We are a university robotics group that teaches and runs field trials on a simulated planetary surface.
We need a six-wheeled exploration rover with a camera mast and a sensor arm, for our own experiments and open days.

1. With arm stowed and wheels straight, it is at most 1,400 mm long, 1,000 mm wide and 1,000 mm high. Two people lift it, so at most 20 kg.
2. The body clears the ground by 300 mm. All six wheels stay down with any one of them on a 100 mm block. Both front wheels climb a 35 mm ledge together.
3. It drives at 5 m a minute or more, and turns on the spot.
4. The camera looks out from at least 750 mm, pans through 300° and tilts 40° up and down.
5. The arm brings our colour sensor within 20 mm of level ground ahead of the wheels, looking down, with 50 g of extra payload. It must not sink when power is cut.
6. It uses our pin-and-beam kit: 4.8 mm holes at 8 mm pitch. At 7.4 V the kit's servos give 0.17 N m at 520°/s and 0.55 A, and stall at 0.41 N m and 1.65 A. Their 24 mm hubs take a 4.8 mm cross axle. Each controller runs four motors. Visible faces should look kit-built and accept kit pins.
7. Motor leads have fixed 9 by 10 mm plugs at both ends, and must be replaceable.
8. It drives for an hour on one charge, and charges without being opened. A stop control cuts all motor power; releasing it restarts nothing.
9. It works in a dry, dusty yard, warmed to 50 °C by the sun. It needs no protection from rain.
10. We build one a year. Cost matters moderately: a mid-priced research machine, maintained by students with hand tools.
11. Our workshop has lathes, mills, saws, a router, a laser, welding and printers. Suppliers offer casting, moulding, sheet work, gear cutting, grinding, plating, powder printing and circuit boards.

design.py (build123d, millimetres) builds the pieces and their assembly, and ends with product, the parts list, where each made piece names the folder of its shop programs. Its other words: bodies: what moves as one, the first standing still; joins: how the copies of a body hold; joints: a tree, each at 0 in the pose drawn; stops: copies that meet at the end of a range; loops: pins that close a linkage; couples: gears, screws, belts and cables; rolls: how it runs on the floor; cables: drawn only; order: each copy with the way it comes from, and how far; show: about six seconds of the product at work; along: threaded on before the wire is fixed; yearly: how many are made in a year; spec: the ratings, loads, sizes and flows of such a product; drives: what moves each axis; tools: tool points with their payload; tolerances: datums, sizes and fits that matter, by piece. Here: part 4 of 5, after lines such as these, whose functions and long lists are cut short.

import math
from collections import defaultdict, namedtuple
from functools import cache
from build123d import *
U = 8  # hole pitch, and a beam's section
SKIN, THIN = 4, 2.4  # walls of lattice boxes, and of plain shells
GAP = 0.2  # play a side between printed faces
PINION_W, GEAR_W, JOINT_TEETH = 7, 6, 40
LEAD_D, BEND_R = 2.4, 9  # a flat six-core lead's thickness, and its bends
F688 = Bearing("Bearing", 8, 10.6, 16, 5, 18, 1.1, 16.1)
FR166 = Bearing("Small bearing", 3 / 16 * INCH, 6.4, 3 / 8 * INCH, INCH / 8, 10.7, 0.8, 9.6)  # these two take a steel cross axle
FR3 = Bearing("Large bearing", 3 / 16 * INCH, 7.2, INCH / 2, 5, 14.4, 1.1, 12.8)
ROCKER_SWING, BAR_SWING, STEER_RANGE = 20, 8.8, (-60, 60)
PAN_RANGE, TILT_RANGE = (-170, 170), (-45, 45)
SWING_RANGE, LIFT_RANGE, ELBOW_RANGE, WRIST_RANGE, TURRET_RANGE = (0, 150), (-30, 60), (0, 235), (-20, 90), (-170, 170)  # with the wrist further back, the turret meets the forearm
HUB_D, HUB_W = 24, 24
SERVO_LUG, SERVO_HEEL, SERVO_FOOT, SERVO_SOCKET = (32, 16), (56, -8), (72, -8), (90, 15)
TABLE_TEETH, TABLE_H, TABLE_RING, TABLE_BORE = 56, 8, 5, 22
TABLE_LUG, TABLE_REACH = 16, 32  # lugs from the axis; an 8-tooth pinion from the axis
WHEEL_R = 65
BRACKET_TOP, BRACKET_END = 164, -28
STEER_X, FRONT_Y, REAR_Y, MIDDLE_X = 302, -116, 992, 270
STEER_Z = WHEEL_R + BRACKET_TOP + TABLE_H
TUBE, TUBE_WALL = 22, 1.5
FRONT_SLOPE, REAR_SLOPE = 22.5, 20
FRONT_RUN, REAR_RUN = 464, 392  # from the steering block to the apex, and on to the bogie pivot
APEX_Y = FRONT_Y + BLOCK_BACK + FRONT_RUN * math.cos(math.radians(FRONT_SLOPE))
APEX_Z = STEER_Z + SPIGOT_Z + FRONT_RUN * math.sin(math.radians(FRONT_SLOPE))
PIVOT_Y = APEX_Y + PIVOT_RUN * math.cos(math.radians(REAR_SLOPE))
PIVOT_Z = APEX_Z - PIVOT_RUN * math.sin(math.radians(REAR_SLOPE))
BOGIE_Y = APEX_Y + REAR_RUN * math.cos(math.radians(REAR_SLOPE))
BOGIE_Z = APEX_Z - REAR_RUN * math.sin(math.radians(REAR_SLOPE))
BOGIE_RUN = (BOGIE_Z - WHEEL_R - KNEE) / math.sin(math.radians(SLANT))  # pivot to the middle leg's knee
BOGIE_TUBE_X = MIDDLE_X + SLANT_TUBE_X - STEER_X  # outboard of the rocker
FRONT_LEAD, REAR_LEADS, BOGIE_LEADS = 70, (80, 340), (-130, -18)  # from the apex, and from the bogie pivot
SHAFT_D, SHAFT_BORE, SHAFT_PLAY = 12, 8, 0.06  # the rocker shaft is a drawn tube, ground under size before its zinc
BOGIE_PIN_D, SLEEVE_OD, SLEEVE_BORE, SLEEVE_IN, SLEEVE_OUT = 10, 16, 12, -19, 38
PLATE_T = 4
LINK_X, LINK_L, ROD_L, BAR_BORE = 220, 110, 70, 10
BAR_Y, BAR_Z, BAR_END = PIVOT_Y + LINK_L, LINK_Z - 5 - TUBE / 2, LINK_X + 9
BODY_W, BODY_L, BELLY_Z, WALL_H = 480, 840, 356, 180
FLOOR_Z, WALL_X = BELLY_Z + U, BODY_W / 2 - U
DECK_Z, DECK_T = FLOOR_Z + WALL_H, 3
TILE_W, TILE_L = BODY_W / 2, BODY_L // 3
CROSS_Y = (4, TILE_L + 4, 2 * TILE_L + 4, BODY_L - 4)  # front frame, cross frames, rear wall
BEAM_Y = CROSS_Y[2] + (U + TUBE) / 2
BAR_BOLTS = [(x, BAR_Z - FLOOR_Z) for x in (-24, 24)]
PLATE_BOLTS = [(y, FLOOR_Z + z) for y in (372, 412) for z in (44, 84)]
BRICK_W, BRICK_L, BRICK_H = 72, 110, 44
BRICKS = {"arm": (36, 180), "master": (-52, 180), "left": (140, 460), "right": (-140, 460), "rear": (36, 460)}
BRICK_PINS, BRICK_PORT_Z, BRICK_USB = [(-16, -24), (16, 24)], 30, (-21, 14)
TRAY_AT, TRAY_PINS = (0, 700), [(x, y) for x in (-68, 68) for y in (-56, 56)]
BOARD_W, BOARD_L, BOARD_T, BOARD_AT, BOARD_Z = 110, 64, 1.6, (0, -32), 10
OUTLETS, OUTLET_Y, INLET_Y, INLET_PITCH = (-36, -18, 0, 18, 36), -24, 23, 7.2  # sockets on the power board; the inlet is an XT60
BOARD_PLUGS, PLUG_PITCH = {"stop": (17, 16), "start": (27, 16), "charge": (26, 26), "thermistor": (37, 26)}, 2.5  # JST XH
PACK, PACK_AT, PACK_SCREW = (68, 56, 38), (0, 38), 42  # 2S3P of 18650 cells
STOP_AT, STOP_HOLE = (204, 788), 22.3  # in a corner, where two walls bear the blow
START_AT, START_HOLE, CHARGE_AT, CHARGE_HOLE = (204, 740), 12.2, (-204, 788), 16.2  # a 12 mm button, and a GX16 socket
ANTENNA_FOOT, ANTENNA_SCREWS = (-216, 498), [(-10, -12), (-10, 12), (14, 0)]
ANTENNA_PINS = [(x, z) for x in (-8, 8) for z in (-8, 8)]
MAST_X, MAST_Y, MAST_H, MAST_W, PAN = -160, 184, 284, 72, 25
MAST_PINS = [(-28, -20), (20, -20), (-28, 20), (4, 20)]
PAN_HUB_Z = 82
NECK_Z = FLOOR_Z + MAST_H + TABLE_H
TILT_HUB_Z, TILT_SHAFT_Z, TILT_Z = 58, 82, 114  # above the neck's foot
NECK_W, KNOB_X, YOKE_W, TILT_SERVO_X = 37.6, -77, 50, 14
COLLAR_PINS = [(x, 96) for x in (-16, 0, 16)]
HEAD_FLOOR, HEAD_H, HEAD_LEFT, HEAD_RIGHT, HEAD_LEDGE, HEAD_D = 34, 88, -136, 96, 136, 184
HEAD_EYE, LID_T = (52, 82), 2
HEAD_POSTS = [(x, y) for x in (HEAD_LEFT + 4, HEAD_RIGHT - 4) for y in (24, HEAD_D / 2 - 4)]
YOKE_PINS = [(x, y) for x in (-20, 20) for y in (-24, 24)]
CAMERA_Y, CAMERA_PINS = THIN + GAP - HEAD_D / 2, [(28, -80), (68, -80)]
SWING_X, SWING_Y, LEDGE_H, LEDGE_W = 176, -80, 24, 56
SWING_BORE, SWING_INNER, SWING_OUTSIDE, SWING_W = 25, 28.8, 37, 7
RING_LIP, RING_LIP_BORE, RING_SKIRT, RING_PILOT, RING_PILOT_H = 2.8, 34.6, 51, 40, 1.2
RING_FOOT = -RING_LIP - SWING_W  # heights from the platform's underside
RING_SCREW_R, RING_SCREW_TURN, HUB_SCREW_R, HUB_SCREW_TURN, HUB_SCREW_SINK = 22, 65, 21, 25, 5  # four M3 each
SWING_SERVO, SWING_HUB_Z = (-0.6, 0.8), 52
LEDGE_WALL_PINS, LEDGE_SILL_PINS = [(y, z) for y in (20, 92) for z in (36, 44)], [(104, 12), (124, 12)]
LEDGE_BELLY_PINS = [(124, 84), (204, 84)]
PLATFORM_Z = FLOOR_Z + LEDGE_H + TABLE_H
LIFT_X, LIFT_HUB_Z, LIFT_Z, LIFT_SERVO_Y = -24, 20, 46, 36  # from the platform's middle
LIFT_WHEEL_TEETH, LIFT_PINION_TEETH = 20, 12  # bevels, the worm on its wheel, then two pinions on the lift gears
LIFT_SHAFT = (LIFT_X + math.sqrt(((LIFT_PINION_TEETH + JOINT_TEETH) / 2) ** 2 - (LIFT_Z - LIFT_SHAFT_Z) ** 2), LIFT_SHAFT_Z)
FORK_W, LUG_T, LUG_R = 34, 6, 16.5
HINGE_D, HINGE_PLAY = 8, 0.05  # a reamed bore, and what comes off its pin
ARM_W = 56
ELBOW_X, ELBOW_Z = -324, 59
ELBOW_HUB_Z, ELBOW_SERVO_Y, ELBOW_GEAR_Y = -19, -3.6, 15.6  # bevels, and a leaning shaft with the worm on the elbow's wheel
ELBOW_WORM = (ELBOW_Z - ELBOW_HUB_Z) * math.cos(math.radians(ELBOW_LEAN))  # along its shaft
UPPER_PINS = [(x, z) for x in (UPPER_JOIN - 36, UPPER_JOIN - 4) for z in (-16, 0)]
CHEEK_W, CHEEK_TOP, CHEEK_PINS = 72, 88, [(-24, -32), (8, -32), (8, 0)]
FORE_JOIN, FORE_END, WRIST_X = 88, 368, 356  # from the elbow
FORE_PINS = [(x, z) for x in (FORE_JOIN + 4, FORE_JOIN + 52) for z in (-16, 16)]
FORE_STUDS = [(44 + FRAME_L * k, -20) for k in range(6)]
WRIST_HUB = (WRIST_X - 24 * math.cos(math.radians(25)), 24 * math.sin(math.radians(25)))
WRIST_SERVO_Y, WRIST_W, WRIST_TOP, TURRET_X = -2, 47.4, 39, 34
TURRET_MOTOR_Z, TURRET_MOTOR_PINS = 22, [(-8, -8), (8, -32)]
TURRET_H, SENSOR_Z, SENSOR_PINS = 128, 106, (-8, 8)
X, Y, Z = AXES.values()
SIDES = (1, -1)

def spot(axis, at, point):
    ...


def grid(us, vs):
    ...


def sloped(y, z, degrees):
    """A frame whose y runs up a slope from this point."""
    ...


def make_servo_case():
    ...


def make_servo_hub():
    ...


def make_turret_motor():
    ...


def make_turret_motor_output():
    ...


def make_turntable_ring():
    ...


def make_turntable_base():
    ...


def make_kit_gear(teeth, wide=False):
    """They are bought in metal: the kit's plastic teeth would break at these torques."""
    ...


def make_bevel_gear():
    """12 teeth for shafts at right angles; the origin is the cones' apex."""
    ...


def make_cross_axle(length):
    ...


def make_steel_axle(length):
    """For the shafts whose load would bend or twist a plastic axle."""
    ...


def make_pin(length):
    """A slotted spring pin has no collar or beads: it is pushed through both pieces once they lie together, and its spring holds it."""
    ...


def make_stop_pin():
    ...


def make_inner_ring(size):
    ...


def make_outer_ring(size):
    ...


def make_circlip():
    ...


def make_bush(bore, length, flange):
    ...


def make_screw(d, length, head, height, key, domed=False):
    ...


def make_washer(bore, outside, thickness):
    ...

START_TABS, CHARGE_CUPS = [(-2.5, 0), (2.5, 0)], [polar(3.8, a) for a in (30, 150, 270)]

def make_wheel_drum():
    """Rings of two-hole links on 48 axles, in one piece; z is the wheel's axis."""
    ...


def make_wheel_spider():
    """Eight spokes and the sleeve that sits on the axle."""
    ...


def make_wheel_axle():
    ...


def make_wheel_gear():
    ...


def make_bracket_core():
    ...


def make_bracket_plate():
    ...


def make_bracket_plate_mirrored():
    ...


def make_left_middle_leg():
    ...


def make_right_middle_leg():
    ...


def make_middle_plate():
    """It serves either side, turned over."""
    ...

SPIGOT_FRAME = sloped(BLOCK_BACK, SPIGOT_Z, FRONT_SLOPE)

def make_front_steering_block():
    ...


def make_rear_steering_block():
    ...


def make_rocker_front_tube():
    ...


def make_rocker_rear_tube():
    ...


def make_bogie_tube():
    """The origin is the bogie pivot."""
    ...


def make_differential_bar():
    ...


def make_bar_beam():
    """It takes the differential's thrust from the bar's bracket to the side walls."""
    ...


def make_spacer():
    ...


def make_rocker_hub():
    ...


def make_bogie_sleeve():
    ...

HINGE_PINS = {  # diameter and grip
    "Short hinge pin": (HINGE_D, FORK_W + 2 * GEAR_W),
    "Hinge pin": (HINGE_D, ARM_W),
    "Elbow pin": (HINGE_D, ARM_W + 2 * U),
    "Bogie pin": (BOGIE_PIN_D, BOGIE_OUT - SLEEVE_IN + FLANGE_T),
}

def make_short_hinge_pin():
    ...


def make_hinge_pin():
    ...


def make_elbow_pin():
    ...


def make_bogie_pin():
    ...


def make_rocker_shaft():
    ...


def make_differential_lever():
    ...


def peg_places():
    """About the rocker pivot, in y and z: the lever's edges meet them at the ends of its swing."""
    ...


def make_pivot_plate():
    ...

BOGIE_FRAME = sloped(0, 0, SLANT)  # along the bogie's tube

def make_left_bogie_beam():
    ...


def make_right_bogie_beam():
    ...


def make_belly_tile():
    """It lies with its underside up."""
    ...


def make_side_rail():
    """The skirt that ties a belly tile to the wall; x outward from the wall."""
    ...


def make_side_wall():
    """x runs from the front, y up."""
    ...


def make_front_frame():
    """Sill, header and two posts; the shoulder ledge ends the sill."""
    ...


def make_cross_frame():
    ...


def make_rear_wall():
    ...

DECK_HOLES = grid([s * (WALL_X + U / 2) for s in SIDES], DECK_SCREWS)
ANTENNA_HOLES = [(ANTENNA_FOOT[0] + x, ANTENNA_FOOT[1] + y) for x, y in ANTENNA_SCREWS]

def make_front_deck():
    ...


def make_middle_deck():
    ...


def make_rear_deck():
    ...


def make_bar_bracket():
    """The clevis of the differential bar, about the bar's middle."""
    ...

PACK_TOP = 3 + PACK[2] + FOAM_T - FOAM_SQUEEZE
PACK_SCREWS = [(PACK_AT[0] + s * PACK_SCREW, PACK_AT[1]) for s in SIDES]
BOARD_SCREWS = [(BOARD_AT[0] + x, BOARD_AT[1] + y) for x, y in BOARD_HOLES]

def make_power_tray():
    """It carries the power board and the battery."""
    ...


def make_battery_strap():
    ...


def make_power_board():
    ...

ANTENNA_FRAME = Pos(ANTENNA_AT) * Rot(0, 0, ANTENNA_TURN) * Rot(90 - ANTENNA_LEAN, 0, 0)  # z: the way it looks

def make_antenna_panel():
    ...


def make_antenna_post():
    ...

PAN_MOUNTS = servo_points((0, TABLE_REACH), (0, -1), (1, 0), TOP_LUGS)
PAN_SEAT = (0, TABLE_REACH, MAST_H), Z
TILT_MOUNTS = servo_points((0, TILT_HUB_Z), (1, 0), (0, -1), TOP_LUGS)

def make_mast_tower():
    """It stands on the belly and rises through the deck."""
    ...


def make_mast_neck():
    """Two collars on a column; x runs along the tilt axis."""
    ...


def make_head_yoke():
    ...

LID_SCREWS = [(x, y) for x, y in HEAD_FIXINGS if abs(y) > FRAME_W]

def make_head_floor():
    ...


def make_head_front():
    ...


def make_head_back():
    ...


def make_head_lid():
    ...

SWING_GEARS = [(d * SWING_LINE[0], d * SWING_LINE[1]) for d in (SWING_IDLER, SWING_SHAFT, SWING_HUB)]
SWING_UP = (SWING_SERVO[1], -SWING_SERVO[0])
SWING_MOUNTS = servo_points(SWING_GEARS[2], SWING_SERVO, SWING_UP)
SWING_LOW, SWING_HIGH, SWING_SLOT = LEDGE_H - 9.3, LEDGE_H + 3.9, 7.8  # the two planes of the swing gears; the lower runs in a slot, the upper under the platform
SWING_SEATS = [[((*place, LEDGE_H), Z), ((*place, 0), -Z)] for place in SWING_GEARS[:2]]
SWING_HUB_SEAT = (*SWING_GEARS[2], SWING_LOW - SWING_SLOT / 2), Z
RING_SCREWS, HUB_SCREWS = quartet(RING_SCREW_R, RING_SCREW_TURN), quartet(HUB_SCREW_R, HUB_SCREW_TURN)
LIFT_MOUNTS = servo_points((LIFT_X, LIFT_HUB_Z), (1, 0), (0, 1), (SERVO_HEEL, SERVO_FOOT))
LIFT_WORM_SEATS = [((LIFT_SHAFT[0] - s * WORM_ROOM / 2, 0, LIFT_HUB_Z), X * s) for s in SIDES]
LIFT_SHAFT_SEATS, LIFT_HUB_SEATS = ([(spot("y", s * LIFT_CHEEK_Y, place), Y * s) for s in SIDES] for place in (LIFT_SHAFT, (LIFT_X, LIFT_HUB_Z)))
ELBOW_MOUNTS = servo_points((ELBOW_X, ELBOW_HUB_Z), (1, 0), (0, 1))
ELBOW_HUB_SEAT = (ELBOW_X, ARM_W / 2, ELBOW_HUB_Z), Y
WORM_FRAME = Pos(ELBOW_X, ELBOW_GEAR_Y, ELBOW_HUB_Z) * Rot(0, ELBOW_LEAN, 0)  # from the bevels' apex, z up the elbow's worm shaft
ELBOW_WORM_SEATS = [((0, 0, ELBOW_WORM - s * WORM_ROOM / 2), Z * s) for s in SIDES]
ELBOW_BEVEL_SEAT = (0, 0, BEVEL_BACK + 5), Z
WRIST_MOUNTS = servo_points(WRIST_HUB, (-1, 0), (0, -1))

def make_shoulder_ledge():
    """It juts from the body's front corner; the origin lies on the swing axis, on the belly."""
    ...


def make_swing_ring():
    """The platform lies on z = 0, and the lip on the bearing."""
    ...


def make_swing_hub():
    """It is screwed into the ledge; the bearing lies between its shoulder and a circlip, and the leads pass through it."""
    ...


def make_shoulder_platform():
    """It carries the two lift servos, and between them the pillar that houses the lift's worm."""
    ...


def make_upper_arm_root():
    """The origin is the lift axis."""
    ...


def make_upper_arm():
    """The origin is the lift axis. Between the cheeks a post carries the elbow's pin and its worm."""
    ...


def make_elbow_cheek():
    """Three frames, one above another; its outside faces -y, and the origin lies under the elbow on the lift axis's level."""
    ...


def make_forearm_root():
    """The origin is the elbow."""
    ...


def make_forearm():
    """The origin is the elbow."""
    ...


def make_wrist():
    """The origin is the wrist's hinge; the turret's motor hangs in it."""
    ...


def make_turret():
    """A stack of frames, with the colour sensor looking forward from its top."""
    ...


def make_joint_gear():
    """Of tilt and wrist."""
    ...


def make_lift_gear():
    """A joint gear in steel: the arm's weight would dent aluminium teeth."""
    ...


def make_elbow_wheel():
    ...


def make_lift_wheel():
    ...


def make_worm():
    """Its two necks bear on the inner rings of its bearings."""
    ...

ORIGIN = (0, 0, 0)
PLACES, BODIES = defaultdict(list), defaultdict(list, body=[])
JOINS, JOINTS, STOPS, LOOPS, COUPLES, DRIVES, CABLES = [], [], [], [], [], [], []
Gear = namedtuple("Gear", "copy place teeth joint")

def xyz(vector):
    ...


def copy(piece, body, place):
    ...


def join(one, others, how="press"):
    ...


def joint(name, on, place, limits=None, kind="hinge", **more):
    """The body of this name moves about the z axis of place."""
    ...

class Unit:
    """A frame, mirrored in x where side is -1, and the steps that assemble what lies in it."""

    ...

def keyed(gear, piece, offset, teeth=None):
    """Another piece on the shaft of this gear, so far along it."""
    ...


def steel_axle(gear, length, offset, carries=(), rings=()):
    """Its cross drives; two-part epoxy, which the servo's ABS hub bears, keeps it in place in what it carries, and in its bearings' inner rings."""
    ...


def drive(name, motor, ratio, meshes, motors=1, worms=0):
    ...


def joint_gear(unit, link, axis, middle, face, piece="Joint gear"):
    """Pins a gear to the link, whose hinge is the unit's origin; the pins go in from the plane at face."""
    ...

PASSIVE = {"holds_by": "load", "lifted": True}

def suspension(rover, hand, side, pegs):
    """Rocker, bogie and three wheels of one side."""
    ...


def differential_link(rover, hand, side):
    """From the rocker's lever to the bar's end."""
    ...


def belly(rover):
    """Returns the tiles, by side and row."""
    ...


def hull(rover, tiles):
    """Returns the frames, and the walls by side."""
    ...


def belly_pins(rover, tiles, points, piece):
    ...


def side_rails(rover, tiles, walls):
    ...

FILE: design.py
def pivots(rover):
    """The rocker shaft on its plates, and the differential bar; returns the stop pegs by side."""
    pegs, face = {}, BODY_W / 2
    for side in SIDES:
        plate = rover.put("Pivot plate", rover.at((side * (face + PLATE_T / 2) - PLATE_T / 2, PIVOT_Y, PIVOT_Z), X), X * side * 20)
        rover.bolts("M4x20 button screw", [(side * (face + PLATE_T), y, z) for y, z in PLATE_BOLTS], X * side, PLATE_T + U, washer=False)
        pegs[side] = rover.each("Stop peg", [(side * WALL_X, PIVOT_Y + y, PIVOT_Z + z) for y, z in peg_places()], X * side)
        join(plate, pegs[side])  # m6 dowels in H7 holes through plate and wall, drawn at their nominal size
    rover.put("Rocker shaft", rover.at((0, PIVOT_Y, PIVOT_Z), X), X * 600)
    middle = rover.within(Pos(0, BAR_Y, BAR_Z))
    backing = Unit("bar beam", "body", Pos(0, BEAM_Y, BAR_Z) * Rot(0, 0, 90))
    backing.spacers(backing.put("Bar beam"), [(TUBE / 2, x, 0) for x, _ in BAR_BOLTS], -X)
    rover.take(backing, X * 500)
    middle.put("Bar bracket", None, Y * -20)
    middle.bolts("M4x45 screw", [(x, CROSS_Y[2] - U / 2 - 6 - BAR_Y, 0) for x, _ in BAR_BOLTS], -Y, 6 + U + TUBE)
    bar = Unit("differential bar", "differential bar", middle.frame)
    tube = bar.put("Differential bar", bar.frame * Rot(0, 0, 90))
    join(tube, [bar.put("Bar bush", bar.at(Z * out * TUBE / 2, Z * out), Z * out * 12) for out in SIDES])
    bar.spacers(tube, [(side * LINK_X, 0, -TUBE / 2) for side in SIDES], Z)
    joint(bar.body, "body", bar.frame, (-BAR_SWING, BAR_SWING), **PASSIVE)
    rover.take(bar, Y * -26, Z * 60)
    middle.hinge_pin("Short hinge pin", Z * HINGE_PINS["Short hinge pin"][1] / 2, -Z, -Y)
    return pegs


def electrics(rover, tiles):
    for x, y in BRICKS.values():
        belly_pins(rover, tiles, [(x + u, y + v) for u, v in BRICK_PINS], rover.put("Controller brick", Pos(x, y, FLOOR_Z), Z * 200))
    tray = Unit("power tray", "body", Pos(*TRAY_AT, FLOOR_Z))
    base = tray.put("Power tray")
    tray.put("Power board", tray.at((*BOARD_AT, BOARD_Z)), Z * 40)
    tray.each("Tapping screw", [(*p, BOARD_Z + BOARD_T) for p in BOARD_SCREWS], Z)
    tray.put("Battery pack", tray.at((*PACK_AT, 3)), Z * 50)
    strap = Unit("battery strap", "body", tray.at((*PACK_AT, PACK_TOP)))
    join(strap.put("Battery strap"), [strap.put("Foam pad", None, Z * -10)], "glue")
    tray.take(strap, Z * 20)
    tray.each("Tapping screw", [(*p, PACK_TOP + DECK_T) for p in PACK_SCREWS], Z)
    rover.take(tray, Z * 200)
    belly_pins(rover, tiles, [(TRAY_AT[0] + x, TRAY_AT[1] + y) for x, y in TRAY_PINS], base)

def deck(rover):
    """Its panels go on last, round the mast; the rear one carries the two buttons and the charging socket, and comes off only for a fuse."""
    frame = Pos(0, 0, DECK_Z)
    middle = Unit("middle deck", "body", frame)
    middle.put("Middle deck")
    middle.put("Antenna post", middle.at((*ANTENNA_FOOT, DECK_T)), Z * 20)
    middle.each("Tapping screw", [(*p, 0) for p in ANTENNA_HOLES], -Z)
    dish = middle.within(frame.inverse() * ANTENNA_FRAME)
    dish.put("Antenna panel", None, Z * 20)
    dish.each("Tapping screw", [(*p, DECK_T) for p in ANTENNA_PINS], Z)
    rover.take(middle, Z * 8, Y * 70, X * -520)
    rover.put("Front deck", frame, Z * 4, Y * -14, X * -520)
    rear = Unit("rear deck", "body", frame)
    rear.put("Rear deck")
    top = rear.at((*STOP_AT, DECK_T))
    button = copy("Stop button", "body", top)
    rear.step([button, copy("Stop button head", "stop button", top)], Z * 30)
    joint("stop button", "body", rear.at((*STOP_AT, DECK_T), -Z), (0, 5), "slide", holds_by=[button, "Stop button head-1"])
    rear.put("Stop button nut", top * Pos(0, 0, 2 - DECK_T), Z * -20)
    rear.put("Stop button contacts", top, Z * -20)
    top = rear.at((*START_AT, DECK_T))
    button = [copy("Start button", "body", top), copy("Start button head", "start button", top)]
    rear.step(button, Z * 30)
    joint("start button", "body", rear.at((*START_AT, DECK_T), -Z), (0, 1.5), "slide", holds_by=button)
    rear.put("Start button nut", top * Pos(0, 0, 2 - DECK_T), Z * -30)
    rear.put("Charging socket", rear.at((*CHARGE_AT, 0)), Z * -20)
    rear.put("Charging socket nut", rear.at((*CHARGE_AT, DECK_T)), Z * 20)
    rover.take(rear, Z * 80)
    rover.each("Tapping screw", [(*p, DECK_Z + DECK_T) for p in DECK_HOLES], Z)


# ---- Mast

NECK_FRAME = Pos(MAST_X, MAST_Y, NECK_Z) * Rot(0, 0, PAN)
HEAD_FRAME = NECK_FRAME * Pos(0, 0, TILT_Z)


def head():
    unit = Unit("head", "mast tilt", HEAD_FRAME)
    yoke, top = unit.put("Head yoke"), HEAD_FLOOR + SKIN
    gear = joint_gear(unit, yoke, "x", -YOKE_W / 2 - GEAR_W / 2, -YOKE_W / 2 - GEAR_W)
    floor = unit.put("Head floor", unit.at(Z * HEAD_FLOOR), Z * 20)
    unit.pins(12, "z", top, -1, YOKE_PINS, [floor, yoke])
    for piece, side in (("Head front", -1), ("Head back", 1)):
        shell = unit.put(piece, unit.at(Z * top), Y * side * 20)
        unit.pins(12, "z", HEAD_FLOOR, 1, [(x, side * y) for x, y in HEAD_POSTS], [floor, shell])
    camera = unit.put("Camera", unit.at((HEAD_EYE[0], CAMERA_Y, top)), Z * 100)
    unit.pins(12, "z", HEAD_FLOOR, 1, CAMERA_PINS, [floor, camera])
    unit.put("Head lid", unit.at(Z * (HEAD_FLOOR + HEAD_H)), Z * 20)
    unit.each("Tapping screw", [(*p, HEAD_FLOOR + HEAD_H + LID_T) for p in LID_SCREWS], Z)
    return unit, gear


def mast():
    """Returns the tower with its drive, the neck with its turntable and head, and the copies that pins join."""
    neck = Unit("neck", "mast pan", NECK_FRAME)
    joint("mast pan", "body", NECK_FRAME, PAN_RANGE)
    joint("mast tilt", "mast pan", neck.at(Z * TILT_Z, X), TILT_RANGE)
    column = neck.put("Mast neck")
    ring, base = neck.turntable(neck.at(ORIGIN, -Z, Y), "mast pan", "body", PAN + 90, Z * -20)
    for out in SIDES:
        neck.pins(16, "x", out * 28, -out, grid((-U, U), [U / 2]), [ring.copy, column], piece="Blue pin")
    neck.pins(12, "y", -32, 1, COLLAR_PINS, [column])
    top, wheel = head()
    x = -YOKE_W / 2 - GEAR_W / 2
    pinion = neck.shaft("tilt shaft", (x, 0, TILT_SHAFT_Z), X, 24, wheel)
    knob = keyed(pinion, "Gear 40T", KNOB_X - x, 40)
    first = neck.shaft("tilt rotor", (KNOB_X, 0, TILT_HUB_Z), X, 8, knob)
    case, output = neck.servo((TILT_SERVO_X, 0, TILT_HUB_Z), Y, -Z), keyed(first, "Servo hub", TILT_SERVO_X - KNOB_X)
    neck.step([case, output.copy], Y * 70)
    neck.pins(16, "x", TILT_SERVO_X - HUB_W / 2 - U, 1, TILT_MOUNTS, [case, column])
    neck.step([steel_axle(first, 96, 96 - PINION_W / 2, [output])], X * -110)
    neck.step([first.copy], X * -15)
    neck.step([pinion.copy], Z * 60)
    neck.step([steel_axle(pinion, 64, KNOB_X - x - PINION_W / 2 + 64, [knob])], X * -80)
    neck.step([knob.copy], X * -15)
    neck.take(top, Z * 50)
    neck.hinge_pin("Hinge pin", (YOKE_W / 2, 0, TILT_Z), -X, Y)
    drive("mast tilt", [case, output.copy], 40 / 8 * 40 / 24, 2)

    tower = Unit("mast tower", "body", Pos(MAST_X, MAST_Y, FLOOR_Z))
    shell, height = tower.put("Mast tower"), MAST_H + TABLE_H / 2
    pinion = tower.shaft("pan rotor", (0, TABLE_REACH, height), Z, 8, ring)
    case, output = tower.servo((0, TABLE_REACH, PAN_HUB_Z), -Y, X), keyed(pinion, "Servo hub", PAN_HUB_Z - height)
    tower.step([case, output.copy], Y * -100)
    tower.pins(16, "z", PAN_HUB_Z - HUB_W / 2 - 6, 1, PAN_MOUNTS, [case, shell], Y * -70)
    tower.step([steel_axle(pinion, 224, PINION_W / 2, [output], [tower.bearing(FR166, PAN_SEAT, shell, pinion.joint)])], Z * 230)
    tower.step([pinion.copy], Z * 15)
    drive("mast pan", [case, output.copy], TABLE_TEETH / 8, 1)
    return tower, neck, shell, base


# ---- Arm

PLATFORM_FRAME = Pos(SWING_X, SWING_Y, PLATFORM_Z)
UPPER_FRAME = PLATFORM_FRAME * Pos(LIFT_X, 0, LIFT_Z)
FORE_FRAME = UPPER_FRAME * Pos(ELBOW_X, 0, ELBOW_Z)
WRIST_FRAME = FORE_FRAME * Pos(WRIST_X)
TURRET_FRAME = WRIST_FRAME * Pos(TURRET_X, 0, WRIST_TOP + TABLE_H)


def wrist():
    unit = Unit("wrist", "wrist", WRIST_FRAME)
    housing = unit.put("Wrist")
    gear = joint_gear(unit, housing, "y", WRIST_W / 2 - LUG_T - GEAR_W / 2, WRIST_W / 2)
    axis = unit.within(Pos(TURRET_X))
    motor, output = copy("Turret motor", "wrist", axis.at(Z * TURRET_MOTOR_Z)), copy("Turret motor output", "turret", axis.at(Z * TURRET_MOTOR_Z))
    unit.step([motor, output], Z * -80)
    ring, base = axis.turntable(axis.at(Z * WRIST_TOP), "wrist", "turret", 0, Z * 20)
    for out in SIDES:
        axis.pins(16, "y", out * WRIST_W / 2, -out, [(x, TURRET_MOTOR_Z + z) for x, z in TURRET_MOTOR_PINS], [motor, housing])
        axis.pins(12, "y", out * WRIST_W / 2, -out, grid((-U, U), [WRIST_TOP - U / 2]), [ring.copy, housing])
    top = Unit("turret", "turret", TURRET_FRAME)
    stack = top.put("Turret")
    sensor = top.put("Colour sensor", top.at(Z * SENSOR_Z), Y * 50)
    for out in SIDES:
        top.pins(16, "x", out * 20, -out, grid(SENSOR_PINS, [SENSOR_Z]), [sensor, stack])
    join(top.put("Cross axle 48", top.at(Z * 9), Z * -20), [stack, output])
    unit.take(top, Z * 60)
    for out in SIDES:
        axis.pins(12, "y", out * 24, -out, grid((-U, U), [WRIST_TOP + TABLE_H + U / 2]), [base, stack], body="turret")
    DRIVES.append({"joint": "turret", "by": [motor, output], "rated": 0.08, "peak": 0.1, "speed": 230})
    return unit, gear


def forearm():
    unit = Unit("forearm", "elbow", FORE_FRAME)
    tube, (hand, wheel) = unit.put("Forearm"), wrist()
    y = WRIST_W / 2 - LUG_T - GEAR_W / 2
    pinion = unit.shaft("wrist rotor", spot("y", y, WRIST_HUB), Y, 8, wheel)
    case, output = unit.servo(spot("y", WRIST_SERVO_Y, WRIST_HUB), -X, -Z), keyed(pinion, "Servo hub", WRIST_SERVO_Y - y)
    unit.step([case, output.copy], X * -270)
    unit.pins(24, "y", ARM_W / 2, -1, WRIST_MOUNTS, [case, tube])
    unit.step([pinion.copy], Y * 30)
    unit.step([steel_axle(pinion, 32, 7, [output])], Y * 50)
    drive("wrist", [case, output.copy], 40 / 8, 1)
    unit.take(hand, X * 50)
    unit.hinge_pin("Hinge pin", (WRIST_X, -ARM_W / 2, 0), Y, X)
    stub = Unit("forearm root", "elbow", FORE_FRAME)
    root = stub.put("Forearm root")
    gear = joint_gear(stub, root, "y", ELBOW_GEAR_Y, ELBOW_GEAR_Y + GEAR_W / 2 + LUG_T, "Elbow wheel")
    unit.take(stub, X * -70)
    for out in SIDES:
        unit.pins(12, "y", out * ARM_W / 2, -out, FORE_PINS, [tube, root])
    for studs, between in ((FORE_STUDS[:1], [root]), (FORE_STUDS[1:], [tube])):
        unit.pins(16, "z", ARM_W / 2, -1, studs, between, piece="Stop pin")
    return unit, gear


def upper_arm():
    unit = Unit("upper arm", "shoulder lift", UPPER_FRAME)
    tube, (fore, wheel) = unit.put("Upper arm"), forearm()
    post = unit.within(WORM_FRAME)
    worm = post.worm("elbow shaft", Z * ELBOW_WORM, -Z, wheel)
    bevel = keyed(worm, "Bevel gear", ELBOW_WORM, 12)
    first = unit.shaft("elbow rotor", (ELBOW_X, ELBOW_GEAR_Y, ELBOW_HUB_Z), -Y, 12, bevel, "Bevel gear")
    rings = [post.bearing(FR166, seat, tube, worm.joint, seat[1] * 5, X * -12, Y * 40) for seat in ELBOW_WORM_SEATS]
    rings.append(post.bearing(FR166, ELBOW_BEVEL_SEAT, tube, worm.joint, Z * 5, X * -50))
    ring = unit.bearing(FR166, ELBOW_HUB_SEAT, tube, first.joint)
    unit.step([first.copy], Y * -3, X * -50)
    unit.step([bevel.copy], Y * -4, X * -50)
    post.step([worm.copy], Y * 30)
    post.step([steel_axle(worm, 88, ELBOW_WORM - 4.8, [bevel], rings)], Z * 100)
    case, output = unit.servo((ELBOW_X, ELBOW_SERVO_Y, ELBOW_HUB_Z), X, Z), keyed(first, "Servo hub", ELBOW_GEAR_Y - ELBOW_SERVO_Y)
    unit.step([case, output.copy], X * 280)
    for out in SIDES:
        unit.pins(24, "y", ELBOW_SERVO_Y + out * 24, -out, ELBOW_MOUNTS, [case, tube])
    unit.step([steel_axle(first, 40, 40 + ELBOW_GEAR_Y - ARM_W / 2, [output], [ring])], Y * 50)
    drive("elbow", [case, output.copy], JOINT_TEETH, 1, worms=1)
    for out in SIDES:
        cheek = unit.put("Elbow cheek", unit.at((ELBOW_X, out * ARM_W / 2, 0), Z, X * -out), Y * out * 30)
        unit.pins(12, "y", out * (ARM_W / 2 + U), -out, [(ELBOW_X + x, z) for x, z in CHEEK_PINS], [cheek, tube])
    stub = Unit("upper arm root", "shoulder lift", UPPER_FRAME)
    root = stub.put("Upper arm root")
    gears = [joint_gear(stub, root, "y", out * (FORK_W + GEAR_W) / 2, out * (FORK_W / 2 + GEAR_W), "Lift gear") for out in SIDES]
    unit.take(stub, X * 60)
    for out in SIDES:
        unit.pins(12, "y", out * ARM_W / 2, -out, UPPER_PINS, [tube, root])
    post.take(fore, X * -2.5, Z * 70)
    unit.hinge_pin("Elbow pin", (ELBOW_X, ARM_W / 2 + U, ELBOW_Z), -Y, Z)
    return unit, gears


def swing_bearing():
    """Returns the unit, and its ring as a gear."""
    unit = Unit("swing bearing", "shoulder swing", PLATFORM_FRAME)
    ring, place = unit.put("Swing ring"), unit.at(Z * RING_FOOT)
    outer, inner = copy("Swing bearing outer ring", unit.body, place), copy("Swing bearing inner ring", "body", place)
    unit.step([outer, inner], Z * -15)
    hub, clip = copy("Swing hub", "body", unit.frame), copy("Circlip", "body", unit.at(Z * (0.05 - RING_LIP)))
    unit.step([hub], Z * -20)
    unit.step([clip], Z * 15)
    join(ring, [outer], "glue")
    join(hub, [inner])  # a k5 seat, drawn at its nominal size
    return unit, Gear(ring, unit.frame, TABLE_TEETH, unit.body)


def arm():
    """Returns the ledge with its drive, the arm on its bearing, and the ledge's copy."""
    unit = Unit("arm", "shoulder swing", PLATFORM_FRAME)
    joint("shoulder swing", "body", PLATFORM_FRAME, SWING_RANGE)
    joint("shoulder lift", "shoulder swing", UPPER_FRAME * Rot(-90, 0, 0), LIFT_RANGE, after={"shoulder swing": 90, "elbow": 120})
    joint("elbow", "shoulder lift", FORE_FRAME * Rot(90, 0, 0), ELBOW_RANGE, after={"shoulder swing": 90})
    joint("wrist", "elbow", WRIST_FRAME * Rot(-90, 0, 0), WRIST_RANGE, after={"elbow": 90})
    joint("turret", "wrist", TURRET_FRAME, TURRET_RANGE)
    platform = unit.put("Shoulder platform")
    table, ring = swing_bearing()
    unit.take(table, Z * -20)
    unit.each("M3x16 screw", [(*p, U) for p in RING_SCREWS], Z, 60)
    upper, wheels = upper_arm()
    y = (FORK_W + GEAR_W) / 2
    pinion = unit.shaft("lift shaft", spot("y", y, LIFT_SHAFT), Y, LIFT_PINION_TEETH, wheels[0])
    twin, wheel = keyed(pinion, f"Gear {LIFT_PINION_TEETH}T", -2 * y), keyed(pinion, "Lift wheel", -y, LIFT_WHEEL_TEETH)
    COUPLES.append({**COUPLES[-1], "between": [twin.copy, wheels[1].copy]})
    worm = unit.worm("lift worm", (LIFT_SHAFT[0], 0, LIFT_HUB_Z), -X, wheel)
    bevel = keyed(worm, "Bevel gear", LIFT_SHAFT[0] - LIFT_X, 12)
    first = unit.shaft("lift rotor", (LIFT_X, 0, LIFT_HUB_Z), Y, 12, bevel, "Bevel gear")
    worm_rings = [unit.bearing(FR3, seat, platform, worm.joint, seat[1] * 6, Z * 50) for seat in LIFT_WORM_SEATS]
    shaft_rings = [unit.bearing(FR3, seat, platform, pinion.joint) for seat in LIFT_SHAFT_SEATS]
    hub_rings = [unit.bearing(FR166, seat, platform, first.joint) for seat in LIFT_HUB_SEATS]
    unit.step([worm.copy], Z * 50)
    unit.step([bevel.copy], X * -30)
    unit.step([steel_axle(worm, 40, LIFT_SHAFT[0] - LIFT_X - 4.8, [bevel], worm_rings)], X * 60)
    unit.step([first.copy], X * -30)
    unit.step([wheel.copy], Z * 40)
    unit.step([steel_axle(pinion, 47, PINION_W / 2, [twin, wheel], shaft_rings)], Y * 70)
    for gear, out in zip((pinion, twin), SIDES):
        unit.step([gear.copy], Y * out * 20)
    outputs = [keyed(first, "Servo hub", out * LIFT_SERVO_Y) for out in SIDES]
    for out, output in zip(SIDES, outputs):
        case = unit.servo((LIFT_X, out * LIFT_SERVO_Y, LIFT_HUB_Z), X, Z)
        unit.step([case, output.copy], Z * 70)
        face = out * (LIFT_SERVO_Y + HUB_W / 2 + U)
        unit.pins(16, "y", face, -out, LIFT_MOUNTS, [case, platform])
        unit.pins(16, "y", face, -out, [(x, U / 2) for x, _ in LIFT_MOUNTS], [platform], piece="Blue pin")
    unit.step([steel_axle(first, 96, 48, outputs, hub_rings)], Y * -110)
    unit.take(upper, spot("y", 0, (LIFT_X - LIFT_SHAFT[0], LIFT_Z - LIFT_SHAFT[1])) * 0.25, X * -40)
    unit.hinge_pin("Short hinge pin", (LIFT_X, -y - GEAR_W / 2, LIFT_Z), Y, Z)
    ratio = LIFT_WHEEL_TEETH * JOINT_TEETH / LIFT_PINION_TEETH
    drive("shoulder lift", [case, output.copy], ratio, 2, motors=2, worms=1)  # two servos share one axle; "by" names one of them

    ledge = Unit("ledge", "body", Pos(SWING_X, SWING_Y, FLOOR_Z))
    shelf = ledge.put("Shoulder ledge")
    idler = ledge.shaft("swing idler", (*SWING_GEARS[0], SWING_HIGH), Z, 40, ring, "Idler gear 40T")
    pinion = ledge.shaft("swing shaft", (*SWING_GEARS[1], SWING_HIGH), Z, 12, idler)
    second = keyed(pinion, "Gear 36T", SWING_LOW - SWING_HIGH, 36)
    first = ledge.shaft("swing rotor", (*SWING_GEARS[2], SWING_LOW), Z, 8, second)
    ring = ledge.bearing(FR166, SWING_HUB_SEAT, shelf, first.joint)
    ledge.step([second.copy], Vector(-40, -30, 0))
    bearings = [[ledge.bearing(FR3, seat, shelf, gear.joint) for seat in seats] for gear, seats in zip((idler, pinion), SWING_SEATS)]
    for gear, more, rings in zip((idler, pinion), ([], [second]), bearings):
        ledge.step([steel_axle(gear, 32, PINION_W / 2, more, rings)], Z * 45)
        ledge.step([gear.copy], Z * 30)
    ledge.step([first.copy], Z * 30)
    case, output = ledge.servo((*SWING_GEARS[2], SWING_HUB_Z), (*SWING_SERVO, 0), (*SWING_UP, 0)), keyed(first, "Servo hub", SWING_HUB_Z - SWING_LOW)
    ledge.step([case, output.copy], Z * 50)
    ledge.pins(24, "z", SWING_HUB_Z, -1, SWING_MOUNTS, [case, shelf])
    ledge.step([steel_axle(first, 56, 63 - SWING_LOW, [output], [ring])], Z * 70)
    drive("shoulder swing", [case, output.copy], 36 / 8 * TABLE_TEETH / 12, 3)
    return ledge, unit, shelf


def whole_rover():
    rover = Unit("rover", "body")
    tiles = belly(rover)
    ledge, limb, shelf = arm()
    rover.take(ledge, Z * 20)
    belly_pins(rover, tiles, LEDGE_BELLY_PINS, shelf)
    frames, walls = hull(rover, tiles)
    rover.pins(16, "x", BODY_W / 2, -1, [(y, FLOOR_Z + z) for y, z in LEDGE_WALL_PINS], [walls[1], shelf])
    rover.pins(16, "y", 0, 1, [(x, FLOOR_Z + z) for x, z in LEDGE_SILL_PINS], [frames[0], shelf])
    side_rails(rover, tiles, walls)
    tower, neck, shell, pan_base = mast()
    rover.take(tower, Z * 200)
    belly_pins(rover, tiles, [(MAST_X + x, MAST_Y + y) for x, y in MAST_PINS], shell)
    electrics(rover, tiles)
    pegs = pivots(rover)
    for hand, side in zip(("left", "right"), SIDES):
        suspension(rover, hand, side, pegs[side])
        differential_link(rover, hand, side)
    rover.take(neck, Z * 30)
    rover.take(limb, Z * 20, Y * -80)
    rover.each("M3x16 screw", [(SWING_X + x, SWING_Y + y, FLOOR_Z + HUB_SCREW_SINK) for x, y in HUB_SCREWS], -Z)
    for out in SIDES:
        rover.pins(24, "y", MAST_Y + out * MAST_W / 2, -out, grid((MAST_X - U, MAST_X + U), [FLOOR_Z + MAST_H - U / 2]), [pan_base, shell])
    deck(rover)
    return rover


ORDER = whole_rover().steps




def run(unit, *corners, r=BEND_R):
    return [(unit.body, unit.point(c), r) for c in corners]


def lead(*runs, d=LEAD_D, finish="black rubber"):
    """Rounds each corner, and lists the points where its bend begins and ends."""
    corners = [c for r in runs for c in r]
    legs = [b[1] - a[1] for a, b in zip(corners, corners[1:])]
    wants = [0, *(c[2] * math.tan(math.radians(a.get_angle(b)) / 2) for c, a, b in zip(corners[1:], legs, legs[1:])), 0]
    fits = [min(1, 0.96 * leg.length / (a + b)) for leg, a, b in zip(legs, wants, wants[1:])]
    points = [(*corners[0][:2], legs[0])]
    for k, (body, point, _) in enumerate(corners[1:-1], 1):
        reach = wants[k] * min(fits[k - 1], fits[k])
        points += [(body, point - legs[k - 1].normalized() * reach, legs[k - 1]), (body, point + legs[k].normalized() * reach, legs[k])]
    points.append((*corners[-1][:2], legs[-1]))
    CABLES.append({"d": d, "finish": finish, "through": [[body, xyz(p), xyz(way.normalized())] for body, p, way in points]})


def plugged(number, length=20):
    """The run out of this servo's socket."""
    name = f"Servo case-{number}"
    servo = Unit(name, next(body for body, names in BODIES.items() if name in names), PLACES["Servo case"][number - 1])
    return run(servo, *((SERVO_SOCKET[0] + x, SERVO_SOCKET[1], 0) for x in (-9.5, length)))


def motor_of(name):
    return int(next(d["by"][0] for d in DRIVES if d["joint"] == name).split("-")[-1])


BODY = Unit("body", "body")
PORT_Z = FLOOR_Z + BRICK_PORT_Z


def port(brick, number, height, end=-1, stand=20, z=PORT_Z):
    """The run down from this height into one of a brick's four motor ports (end -1) or sensor ports (end 1)."""
    x, y = BRICKS[brick][0] + 14 * number - 21, BRICKS[brick][1] + end * BRICK_L / 2
    return run(BODY, (x, y + end * stand, height), *([(x, y + end * stand, z)] if height != z else []), (x, y - end * 9.5, z))


def corner_leads(name, carrier, side, y):
    """The drive and the steering lead of a corner, as far as the inside of its block; and the block."""
    leg = Unit(name, f"{name} steering", Pos(side * STEER_X, y, WHEEL_R) * Rot(0, 0, 90 - 90 * side))
    block = Unit(name, carrier, Pos(side * STEER_X, y, STEER_Z) * Rot(0, 0, 0 if y < 0 else 180))
    inner = -side if y < 0 else side
    wheel = plugged(motor_of(f"{name} wheel"), 24) + run(leg, (BRACKET_END - 4, 0, 136))
    wheel += run(leg, (-76, -inner * 14, 142), r=30) + run(block, (inner * 78, 40, 16), r=22) + run(block, (inner * 20, 40, 16))
    steer = plugged(motor_of(f"{name} steering"), 11) + run(block, (26, 37.6, 133), (26, 37.6, 28))
    return wheel, steer, block, inner


def suspension_leads(hand, side):
    rocker, bogie, half = f"{hand} rocker", f"{hand} bogie", TUBE / 2
    wall = Unit(hand, "body", side=side)
    front = Unit(hand, rocker, Pos(side * STEER_X, FRONT_Y, STEER_Z) * SPIGOT_FRAME)
    wheel, steer, block, inner = corner_leads(f"front {hand}", rocker, side, FRONT_Y)
    for k, (start, x) in enumerate(((wheel, 2 * inner), (steer, -2 * inner))):
        hole, y = FRONT_RUN - FRONT_LEAD, 316 - 12 * k
        tube = run(front, (x, -19, -6.8), (x, 120, -6.8), (x, hole - 30, 4), (x, hole, 4), (x, hole, -half - 12))
        lead(start, tube, run(wall, (STEER_X - 12, y + 14, 346 + 4 * k), (270, y, 382), r=14), run(wall, (210, y, 382)), port(hand, (2 - k, 1 + k)[side < 0], PORT_Z, stand=34))

    rear = Unit(hand, rocker, Pos(side * STEER_X) * sloped(APEX_Y, APEX_Z, -REAR_SLOPE), side)
    truck = Unit(hand, bogie, Pos(side * STEER_X, BOGIE_Y, BOGIE_Z), side)
    slant, (low, high) = truck.within(Pos(side * BOGIE_TUBE_X) * BOGIE_FRAME), BOGIE_LEADS
    middle = plugged(motor_of(f"middle {hand} wheel"), 11) + run(slant, (8, 91.4 - BOGIE_RUN, 38), (4, low - 30, 40))
    middle += run(slant, (-14, low + 4, 56), r=14) + run(slant, (0, low, 20), (0, low, 3), (0, high, 3), (0, high, 40))
    wheel, steer, block, inner = corner_leads(f"rear {hand}", bogie, side, REAR_Y)
    starts = [middle]
    for start, x in ((wheel, 14 * inner), (steer, 20)):
        k = len(starts)
        starts.append(start + run(block, (x, 70, 16 + 12 * (k - 1))) + run(truck, (26 + 6 * k, 68, -28), (26 + 6 * k, 68, 14), (6 * k, 20, 52), r=14))
    for k, start in enumerate(starts):
        x, (near, far) = 2.7 * (1 - k), REAR_LEADS
        tube = run(rear, (x, far, 52 + 4 * k), r=16) + run(rear, (x, far, -2), (x, near, -2), (x, near, 50 - 4 * k))
        inside = run(wall, (272, 484 - 8 * k, 450 - 3 * k), (256, 484 - 8 * k, 420), r=14) + run(wall, (212 - 8 * k, 484 - 8 * k, 420), (212 - 8 * k, 385 - 8 * k, 418))
        lead(start, tube, inside, port(hand, (3, 0)[side < 0], 418) if k == 0 else port("rear", (4 - k, k - 1)[side < 0], 418, stand=20 + 8 * k))


def mast_leads():
    tower, neck, top = Unit("tower", "body", Pos(MAST_X, MAST_Y, FLOOR_Z)), Unit("neck", "mast pan", NECK_FRAME), Unit("head", "mast tilt", HEAD_FRAME)
    lead(plugged(motor_of("mast pan")), port("master", 0, FLOOR_Z + PAN_HUB_Z))
    tilt = plugged(motor_of("mast tilt"), 10) + run(neck, (TILT_SERVO_X, 100, 19), (2, 30, 19))
    camera = run(top, (HEAD_EYE[0], CAMERA_Y + 20.1, HEAD_EYE[1]), (HEAD_EYE[0], 56, HEAD_EYE[1]), (4, 56, 60), (4, 56, 14)) + run(neck, (-2, 84, 92), (-14, 42, 66), r=14)
    camera += run(neck, (-13, 42, 20), (-6, 22, 20))
    for k, (start, end) in enumerate(((tilt, run(tower, (50, -8, 40), (50, -87, 52)) + port("master", 1, FLOOR_Z + 52, stand=28)), (camera, run(tower, (50, 8, 34), (50, 71, 52)) + port("master", 0, FLOOR_Z + 52, 1, z=FLOOR_Z + BRICK_USB[1])))):
        x = 2 - 4 * k
        lead(start, run(neck, (x, 0, 19.5), (x, 0, 0)), run(tower, (x, 0, MAST_H - 40), (x - 24, -12, 130), (x - 24, -12, 40 - 6 * k)), end)


def arm_leads():
    names = ("body", "shoulder swing", "shoulder lift", "elbow", "wrist", "turret")
    frames = (Pos(SWING_X, SWING_Y, FLOOR_Z), PLATFORM_FRAME, UPPER_FRAME, FORE_FRAME, WRIST_FRAME, TURRET_FRAME)
    ledge, platform, upper, fore, hand, turret = (Unit(n, n, f) for n, f in zip(names, frames))
    lead(plugged(motor_of("shoulder swing"), 14), run(BODY, (80, 108, 420)), port("master", 2, 420))
    sensor = run(turret, (0, 14.5, SENSOR_Z), (0, 36, SENSOR_Z), (0, 36, 74), (-7.2, 0, 74), (-7.2, 0, 0)) + run(hand, (TURRET_X - 7.2, 0, 27), (4, -2, 27))
    sensor += run(fore, (WRIST_X - 6, -15.9, 18), (230, -15.9, 18), (190, -6, 0))
    motor = run(hand, (TURRET_X, 0, TURRET_MOTOR_Z - 71.5), (TURRET_X, 0, -60), (8, 0, -60), (8, 0, -36)) + run(fore, (WRIST_X - 14, 0, -20), (310, 21, -16), (230, 21, -16), (190, 6, 0))
    starts = [sensor, motor, plugged(motor_of("wrist"))]
    lanes = (-4.5, 4.5, -1.5, 1.5)
    for start, y in zip(starts, lanes):
        start += run(fore, (150, y, 0), (46, y, 10), (20, y, 16), (-17, y, 16), r=14)
        start += run(upper, (ELBOW_X - 17, y, 36), (ELBOW_X + 4, y, 16), (-290, y, 16), (-262, y, 19), (-220, y, 19), r=14)
    starts.append(plugged(motor_of("elbow")))
    for start, y in zip(starts, lanes):
        start += run(upper, (-150, y, 0), (-50, y, 14), (-20, y, 15)) + run(platform, (-8, y, LIFT_Z + 21), (27, y, 50), r=14) + run(platform, (27, y, 9), (-2, y, 9), (-2, y, -6))
    for k, out in enumerate(SIDES):
        starts.append(plugged(motor_of("shoulder lift") - 1 + k, 11) + run(platform, (77, out * 7.4, 30), (44, out * 1.5, 15), (28, out * 1.5, 4.5), (3, out * 1.5, 4.5), (3, out * 1.5, -6)))
    ends = [run(BODY, (88, 100, 424), (88, 255, 424)) + port("arm", 3, 424, 1), port("master", 3, 426, stand=28)]
    ends += [port("arm", k, PORT_Z) for k in range(4)]
    for k, (start, end) in enumerate(zip(starts, ends)):
        x, y = 5.7 + 2.9 * (3, 0, 4, 1, 2, 5)[k], 189 - 3 * k
        drop = start[-1][1] - ledge.point(ORIGIN)
        lead(start, run(ledge, (drop.X, drop.Y, 8.5), (x - 9, 14, 8.5), (x, 40, 8.5), (x, 130, 8.5), (x, 160, 22 + k), (x - 20, y, 24 + k)), end)


def power_leads():
    board = Unit("board", "body", Pos(TRAY_AT[0] + BOARD_AT[0], TRAY_AT[1] + BOARD_AT[1], FLOOR_Z + BOARD_Z + BOARD_T + 4))
    for (x, y), outlet in zip(sorted(BRICKS.values()), OUTLETS):
        inlet, lane = y + BRICK_L / 2, x if y > TILE_L else math.copysign(88, x)
        gate = math.copysign(min(max(abs(lane), 42), 110), x)  # where it passes the cross frame
        way = run(BODY, (gate, 580, 388), (gate, 552, 388))
        way += run(BODY, (lane, 274, 388)) * (y < TILE_L)
        lead(run(board, (outlet, OUTLET_Y, 6), (outlet, OUTLET_Y, 26), (outlet, OUTLET_Y - 30, 24)), way, run(BODY, (x, inlet + 14, FLOOR_Z + 10), (x, inlet - 8.5, FLOOR_Z + 10)), d=3)
    pack = Unit("pack", "body", Pos(TRAY_AT[0] + PACK_AT[0], TRAY_AT[1] + PACK_AT[1] - 16, FLOOR_Z + 3 + PACK[2]))
    for x, finish in ((-INLET_PITCH / 2, "red rubber"), (INLET_PITCH / 2, "black rubber")):
        lead(run(pack, (x, 0, 0), (x, 0, 24), r=12), run(board, (x, INLET_Y, 49.4), (x, INLET_Y, 10), r=12), d=3.8, finish=finish)

    def plug(name, pole):
        """The run down into one pole of a small plug on the board, counted from its middle."""
        x, y = BOARD_PLUGS[name]
        return run(board, (x + pole * PLUG_PITCH, y, 50), (x + pole * PLUG_PITCH, y, 2))

    stop, start, charge = (Unit("deck", "body", Pos(*place, DECK_Z + z)) for place, z in ((STOP_AT, DECK_T), (START_AT, DECK_T), (CHARGE_AT, 0)))
    for out, tab in zip(SIDES, START_TABS):
        lead(run(stop, (0, out * 13.5, -39), (0, out * 34, -39), (-30, out * 34, -70)), plug("stop", out / 2), d=1.6)
        lead(run(start, (*tab, -23), (*tab, -50)), plug("start", -out / 2), d=1.6)
        lead(run(pack, (24 + out, 0, 0), (24 + out, 0, 20)), plug("thermistor", out / 2), d=1.2)
    for pole, cup in zip((-1, 0, 1), CHARGE_CUPS):
        lead(run(charge, (*cup, -12), (*cup, -50)), plug("charge", pole), d=1.8)


for hand, side in zip(("left", "right"), SIDES):
    suspension_leads(hand, side)
mast_leads()
arm_leads()
power_leads()


GREY, DARK, BLACK, WHITE, BLUE, RED = (f"#{colour} plastic" for colour in ("b4b8bc", "5c6166", "1c1d20", "eeeeea", "1f63c4", "c0281e"))
BRIGHT, STEEL = "aluminium", "stainless steel"
SERVO = "kit servo motor 7.4 V 4 W, 0.17 N m, with gearbox and optical encoder"
SMALL_SERVO = "kit medium servo motor 7.4 V 2 W, 0.08 N m, with gearbox and optical encoder"
TURNTABLE = "kit turntable bearing, 56 teeth, module 1"
ROD_END = "female rod end M5, right-hand, bore 5, 5.3 kN"
START_BUTTON = "panel push button 12 mm, momentary, flush, 2 A"
CHARGE_SOCKET = "GX aviation connector, 16 mm panel socket, 3 female contacts, 125 V, 7 A"
BEARINGS = {  # name, and grams of inner and outer ring
    F688: ("flanged ball bearing F688-2RS, 8 x 16 x 5", 1.2, 3.2),
    FR166: ("flanged ball bearing FR166-2RS, 3/16 x 3/8 x 1/8 inch", 0.3, 0.7),
    FR3: ("flanged ball bearing FR3-2RS, 3/16 x 1/2 x 0.196 inch", 0.8, 2.2),
}
STEEL_AXLES = (24, 32, 40, 47, 56, 64, 88, 96, 224)
STOP_BUTTON = "emergency stop button 22 mm, 30 mm head, twist release, 1 NC"
REAMED_TOGETHER = {  # pieces that share pins or dowels are clamped to each other for reaming
    "Bracket core": ["Bracket plate", "Bracket plate mirrored"],
    "Middle plate": ["Left middle leg", "Right middle leg"],
    "Rear steering block": ["Left bogie beam", "Right bogie beam"],
    "Belly tile": ["Front frame", "Cross frame", "Rear wall", "Side rail", "Shoulder ledge", "Mast tower", "Power tray"],
    "Side wall": ["Front frame", "Cross frame", "Rear wall", "Side rail", "Shoulder ledge", "Pivot plate"],
    "Front frame": ["Shoulder ledge"],
    "Head floor": ["Head yoke", "Head front", "Head back"],
    "Upper arm": ["Upper arm root", "Elbow cheek"],
    "Forearm": ["Forearm root"],
    "Joint gear": ["Head yoke", "Wrist"],
    "Lift gear": ["Upper arm root"],
    "Elbow wheel": ["Forearm root"],
}


def made(folder, material, finish, **more):
    return {"folder": folder, "material": material, "finish": finish, **more}


def kit(name, material, finish, grams, **more):
    return {"bought": name, "material": material, "finish": finish, "grams": grams, **more}


def thread(male, d, pitch, start, end, at=(0, 0)):
    return {"male": male, "d": d, "pitch": pitch, "from": xyz((*at, start)), "to": xyz((*at, end))}


if __name__ == "__main__":
    assembly = Compound(children=[
        *[place * make_wheel_drum() for place in PLACES["Wheel drum"]],  # Wheel drum
        *[place * make_wheel_spider() for place in PLACES["Wheel spider"]],  # Wheel spider
        *[place * make_wheel_axle() for place in PLACES["Wheel axle"]],  # Wheel axle
        *[place * make_wheel_gear() for place in PLACES["Wheel gear"]],  # Wheel gear
        *[place * make_bracket_core() for place in PLACES["Bracket core"]],  # Bracket core
        *[place * make_bracket_plate() for place in PLACES["Bracket plate"]],  # Bracket plate
        *[place * make_bracket_plate_mirrored() for place in PLACES["Bracket plate mirrored"]],  # Bracket plate mirrored
        *[place * make_left_middle_leg() for place in PLACES["Left middle leg"]],  # Left middle leg
        *[place * make_right_middle_leg() for place in PLACES["Right middle leg"]],  # Right middle leg
        *[place * make_middle_plate() for place in PLACES["Middle plate"]],  # Middle plate
        *[place * make_front_steering_block() for place in PLACES["Front steering block"]],  # Front steering block

        *[place * make_rear_steering_block() for place in PLACES["Rear steering block"]],  # Rear steering block
        *[place * make_rocker_front_tube() for place in PLACES["Rocker front tube"]],  # Rocker front tube
        *[place * make_rocker_rear_tube() for place in PLACES["Rocker rear tube"]],  # Rocker rear tube
        *[place * make_bogie_tube() for place in PLACES["Bogie tube"]],  # Bogie tube
        *[place * make_differential_bar() for place in PLACES["Differential bar"]],  # Differential bar
        *[place * make_bar_beam() for place in PLACES["Bar beam"]],  # Bar beam
        *[place * make_spacer() for place in PLACES["Spacer"]],  # Spacer
        *[place * make_rocker_hub() for place in PLACES["Rocker hub"]],  # Rocker hub
        *[place * make_bogie_sleeve() for place in PLACES["Bogie sleeve"]],  # Bogie sleeve
        *[place * make_rocker_shaft() for place in PLACES["Rocker shaft"]],  # Rocker shaft
        *[place * make_short_hinge_pin() for place in PLACES["Short hinge pin"]],  # Short hinge pin
        *[place * make_hinge_pin() for place in PLACES["Hinge pin"]],  # Hinge pin
        *[place * make_elbow_pin() for place in PLACES["Elbow pin"]],  # Elbow pin
        *[place * make_bogie_pin() for place in PLACES["Bogie pin"]],  # Bogie pin
        *[place * make_differential_lever() for place in PLACES["Differential lever"]],  # Differential lever
        *[place * make_pivot_plate() for place in PLACES["Pivot plate"]],  # Pivot plate
        *[place * make_left_bogie_beam() for place in PLACES["Left bogie beam"]],  # Left bogie beam
        *[place * make_right_bogie_beam() for place in PLACES["Right bogie beam"]],  # Right bogie beam
        *[place * make_belly_tile() for place in PLACES["Belly tile"]],  # Belly tile
        *[place * make_side_rail() for place in PLACES["Side rail"]],  # Side rail
        *[place * make_side_wall() for place in PLACES["Side wall"]],  # Side wall
        *[place * make_front_frame() for place in PLACES["Front frame"]],  # Front frame
        *[place * make_cross_frame() for place in PLACES["Cross frame"]],  # Cross frame
        *[place * make_rear_wall() for place in PLACES["Rear wall"]],  # Rear wall
        *[place * make_front_deck() for place in PLACES["Front deck"]],  # Front deck
        *[place * make_middle_deck() for place in PLACES["Middle deck"]],  # Middle deck
        *[place * make_rear_deck() for place in PLACES["Rear deck"]],  # Rear deck
        *[place * make_bar_bracket() for place in PLACES["Bar bracket"]],  # Bar bracket
        *[place * make_power_tray() for place in PLACES["Power tray"]],  # Power tray
        *[place * make_battery_strap() for place in PLACES["Battery strap"]],  # Battery strap
        *[place * make_power_board() for place in PLACES["Power board"]],  # Power board
        *[place * make_antenna_panel() for place in PLACES["Antenna panel"]],  # Antenna panel
        *[place * make_antenna_post() for place in PLACES["Antenna post"]],  # Antenna post
        *[place * make_mast_tower() for place in PLACES["Mast tower"]],  # Mast tower
        *[place * make_mast_neck() for place in PLACES["Mast neck"]],  # Mast neck
        *[place * make_head_yoke() for place in PLACES["Head yoke"]],  # Head yoke
        *[place * make_head_floor() for place in PLACES["Head floor"]],  # Head floor
        *[place * make_head_front() for place in PLACES["Head front"]],  # Head front
        *[place * make_head_back() for place in PLACES["Head back"]],  # Head back
        *[place * make_head_lid() for place in PLACES["Head lid"]],  # Head lid
        *[place * make_shoulder_ledge() for place in PLACES["Shoulder ledge"]],  # Shoulder ledge
        *[place * make_shoulder_platform() for place in PLACES["Shoulder platform"]],  # Shoulder platform
        *[place * make_upper_arm_root() for place in PLACES["Upper arm root"]],  # Upper arm root
        *[place * make_upper_arm() for place in PLACES["Upper arm"]],  # Upper arm
        *[place * make_elbow_cheek() for place in PLACES["Elbow cheek"]],  # Elbow cheek
        *[place * make_forearm_root() for place in PLACES["Forearm root"]],  # Forearm root
        *[place * make_forearm() for place in PLACES["Forearm"]],  # Forearm
        *[place * make_wrist() for place in PLACES["Wrist"]],  # Wrist
        *[place * make_turret() for place in PLACES["Turret"]],  # Turret
        *[place * make_joint_gear() for place in PLACES["Joint gear"]],  # Joint gear
        *[place * make_lift_gear() for place in PLACES["Lift gear"]],  # Lift gear
        *[place * make_lift_wheel() for place in PLACES["Lift wheel"]],  # Lift wheel
        *[place * make_elbow_wheel() for place in PLACES["Elbow wheel"]],  # Elbow wheel
        *[place * make_worm() for place in PLACES["Worm"]],  # Worm
        *[place * make_swing_ring() for place in PLACES["Swing ring"]],  # Swing ring
        *[place * make_swing_hub() for place in PLACES["Swing hub"]],  # Swing hub
        *[place * make_servo_case() for place in PLACES["Servo case"]],  # Servo case
        *[place * make_servo_hub() for place in PLACES["Servo hub"]],  # Servo hub
        *[place * make_turret_motor() for place in PLACES["Turret motor"]],  # Turret motor
        *[place * make_turret_motor_output() for place in PLACES["Turret motor output"]],  # Turret motor output
        *[place * make_turntable_ring() for place in PLACES["Turntable ring"]],  # Turntable ring
        *[place * make_turntable_base() for place in PLACES["Turntable base"]],  # Turntable base
        *[place * make_kit_gear(8) for place in PLACES["Gear 8T"]],  # Gear 8T
        *[place * make_kit_gear(12) for place in PLACES["Gear 12T"]],  # Gear 12T
        *[place * make_kit_gear(24) for place in PLACES["Gear 24T"]],  # Gear 24T
        *[place * make_kit_gear(36) for place in PLACES["Gear 36T"]],  # Gear 36T
        *[place * make_kit_gear(40) for place in PLACES["Gear 40T"]],  # Gear 40T
        *[place * make_kit_gear(40, wide=True) for place in PLACES["Idler gear 40T"]],  # Idler gear 40T
        *[place * make_bevel_gear() for place in PLACES["Bevel gear"]],  # Bevel gear
        *[place * make_cross_axle(48) for place in PLACES["Cross axle 48"]],  # Cross axle 48
        *[place * make_steel_axle(24) for place in PLACES["Steel axle 24"]],  # Steel axle 24
        *[place * make_steel_axle(32) for place in PLACES["Steel axle 32"]],  # Steel axle 32
        *[place * make_steel_axle(40) for place in PLACES["Steel axle 40"]],  # Steel axle 40
        *[place * make_steel_axle(47) for place in PLACES["Steel axle 47"]],  # Steel axle 47
        *[place * make_steel_axle(56) for place in PLACES["Steel axle 56"]],  # Steel axle 56
        *[place * make_steel_axle(64) for place in PLACES["Steel axle 64"]],  # Steel axle 64
        *[place * make_steel_axle(88) for place in PLACES["Steel axle 88"]],  # Steel axle 88
        *[place * make_steel_axle(96) for place in PLACES["Steel axle 96"]],  # Steel axle 96
        *[place * make_steel_axle(224) for place in PLACES["Steel axle 224"]],  # Steel axle 224
        *[place * make_pin(12) for place in PLACES["Short pin"]],  # Short pin
        *[place * make_pin(16) for place in PLACES["Pin"]],  # Pin
        *[place * make_pin(16) for place in PLACES["Blue pin"]],  # Blue pin
        *[place * make_pin(24) for place in PLACES["Long pin"]],  # Long pin
        *[place * make_stop_pin() for place in PLACES["Stop pin"]],  # Stop pin
        *[place * make_inner_ring(F688) for place in PLACES["Bearing inner ring"]],  # Bearing inner ring
        *[place * make_outer_ring(F688) for place in PLACES["Bearing outer ring"]],  # Bearing outer ring
        *[place * make_inner_ring(FR166) for place in PLACES["Small bearing inner ring"]],  # Small bearing inner ring
        *[place * make_outer_ring(FR166) for place in PLACES["Small bearing outer ring"]],  # Small bearing outer ring
        *[place * make_inner_ring(FR3) for place in PLACES["Large bearing inner ring"]],  # Large bearing inner ring
        *[place * make_outer_ring(FR3) for place in PLACES["Large bearing outer ring"]],  # Large bearing outer ring
        *[place * make_washer(SWING_BORE, SWING_INNER, SWING_W) for place in PLACES["Swing bearing inner ring"]],  # Swing bearing inner ring
        *[place * make_washer(SWING_INNER + GAP, SWING_OUTSIDE, SWING_W) for place in PLACES["Swing bearing outer ring"]],  # Swing bearing outer ring
        *[place * make_circlip() for place in PLACES["Circlip"]],  # Circlip
        *[place * make_bush(SHAFT_D, 12, 20) for place in PLACES["Rocker bush"]],  # Rocker bush
        *[place * make_bush(BOGIE_PIN_D, 10, 18) for place in PLACES["Bogie bush"]],  # Bogie bush
        *[place * make_bush(HINGE_D, 5.5, 15) for place in PLACES["Bar bush"]],  # Bar bush
        *[place * make_screw(3, 16, 5.5, 3, 2.5) for place in PLACES["M3x16 screw"]],  # M3x16 screw
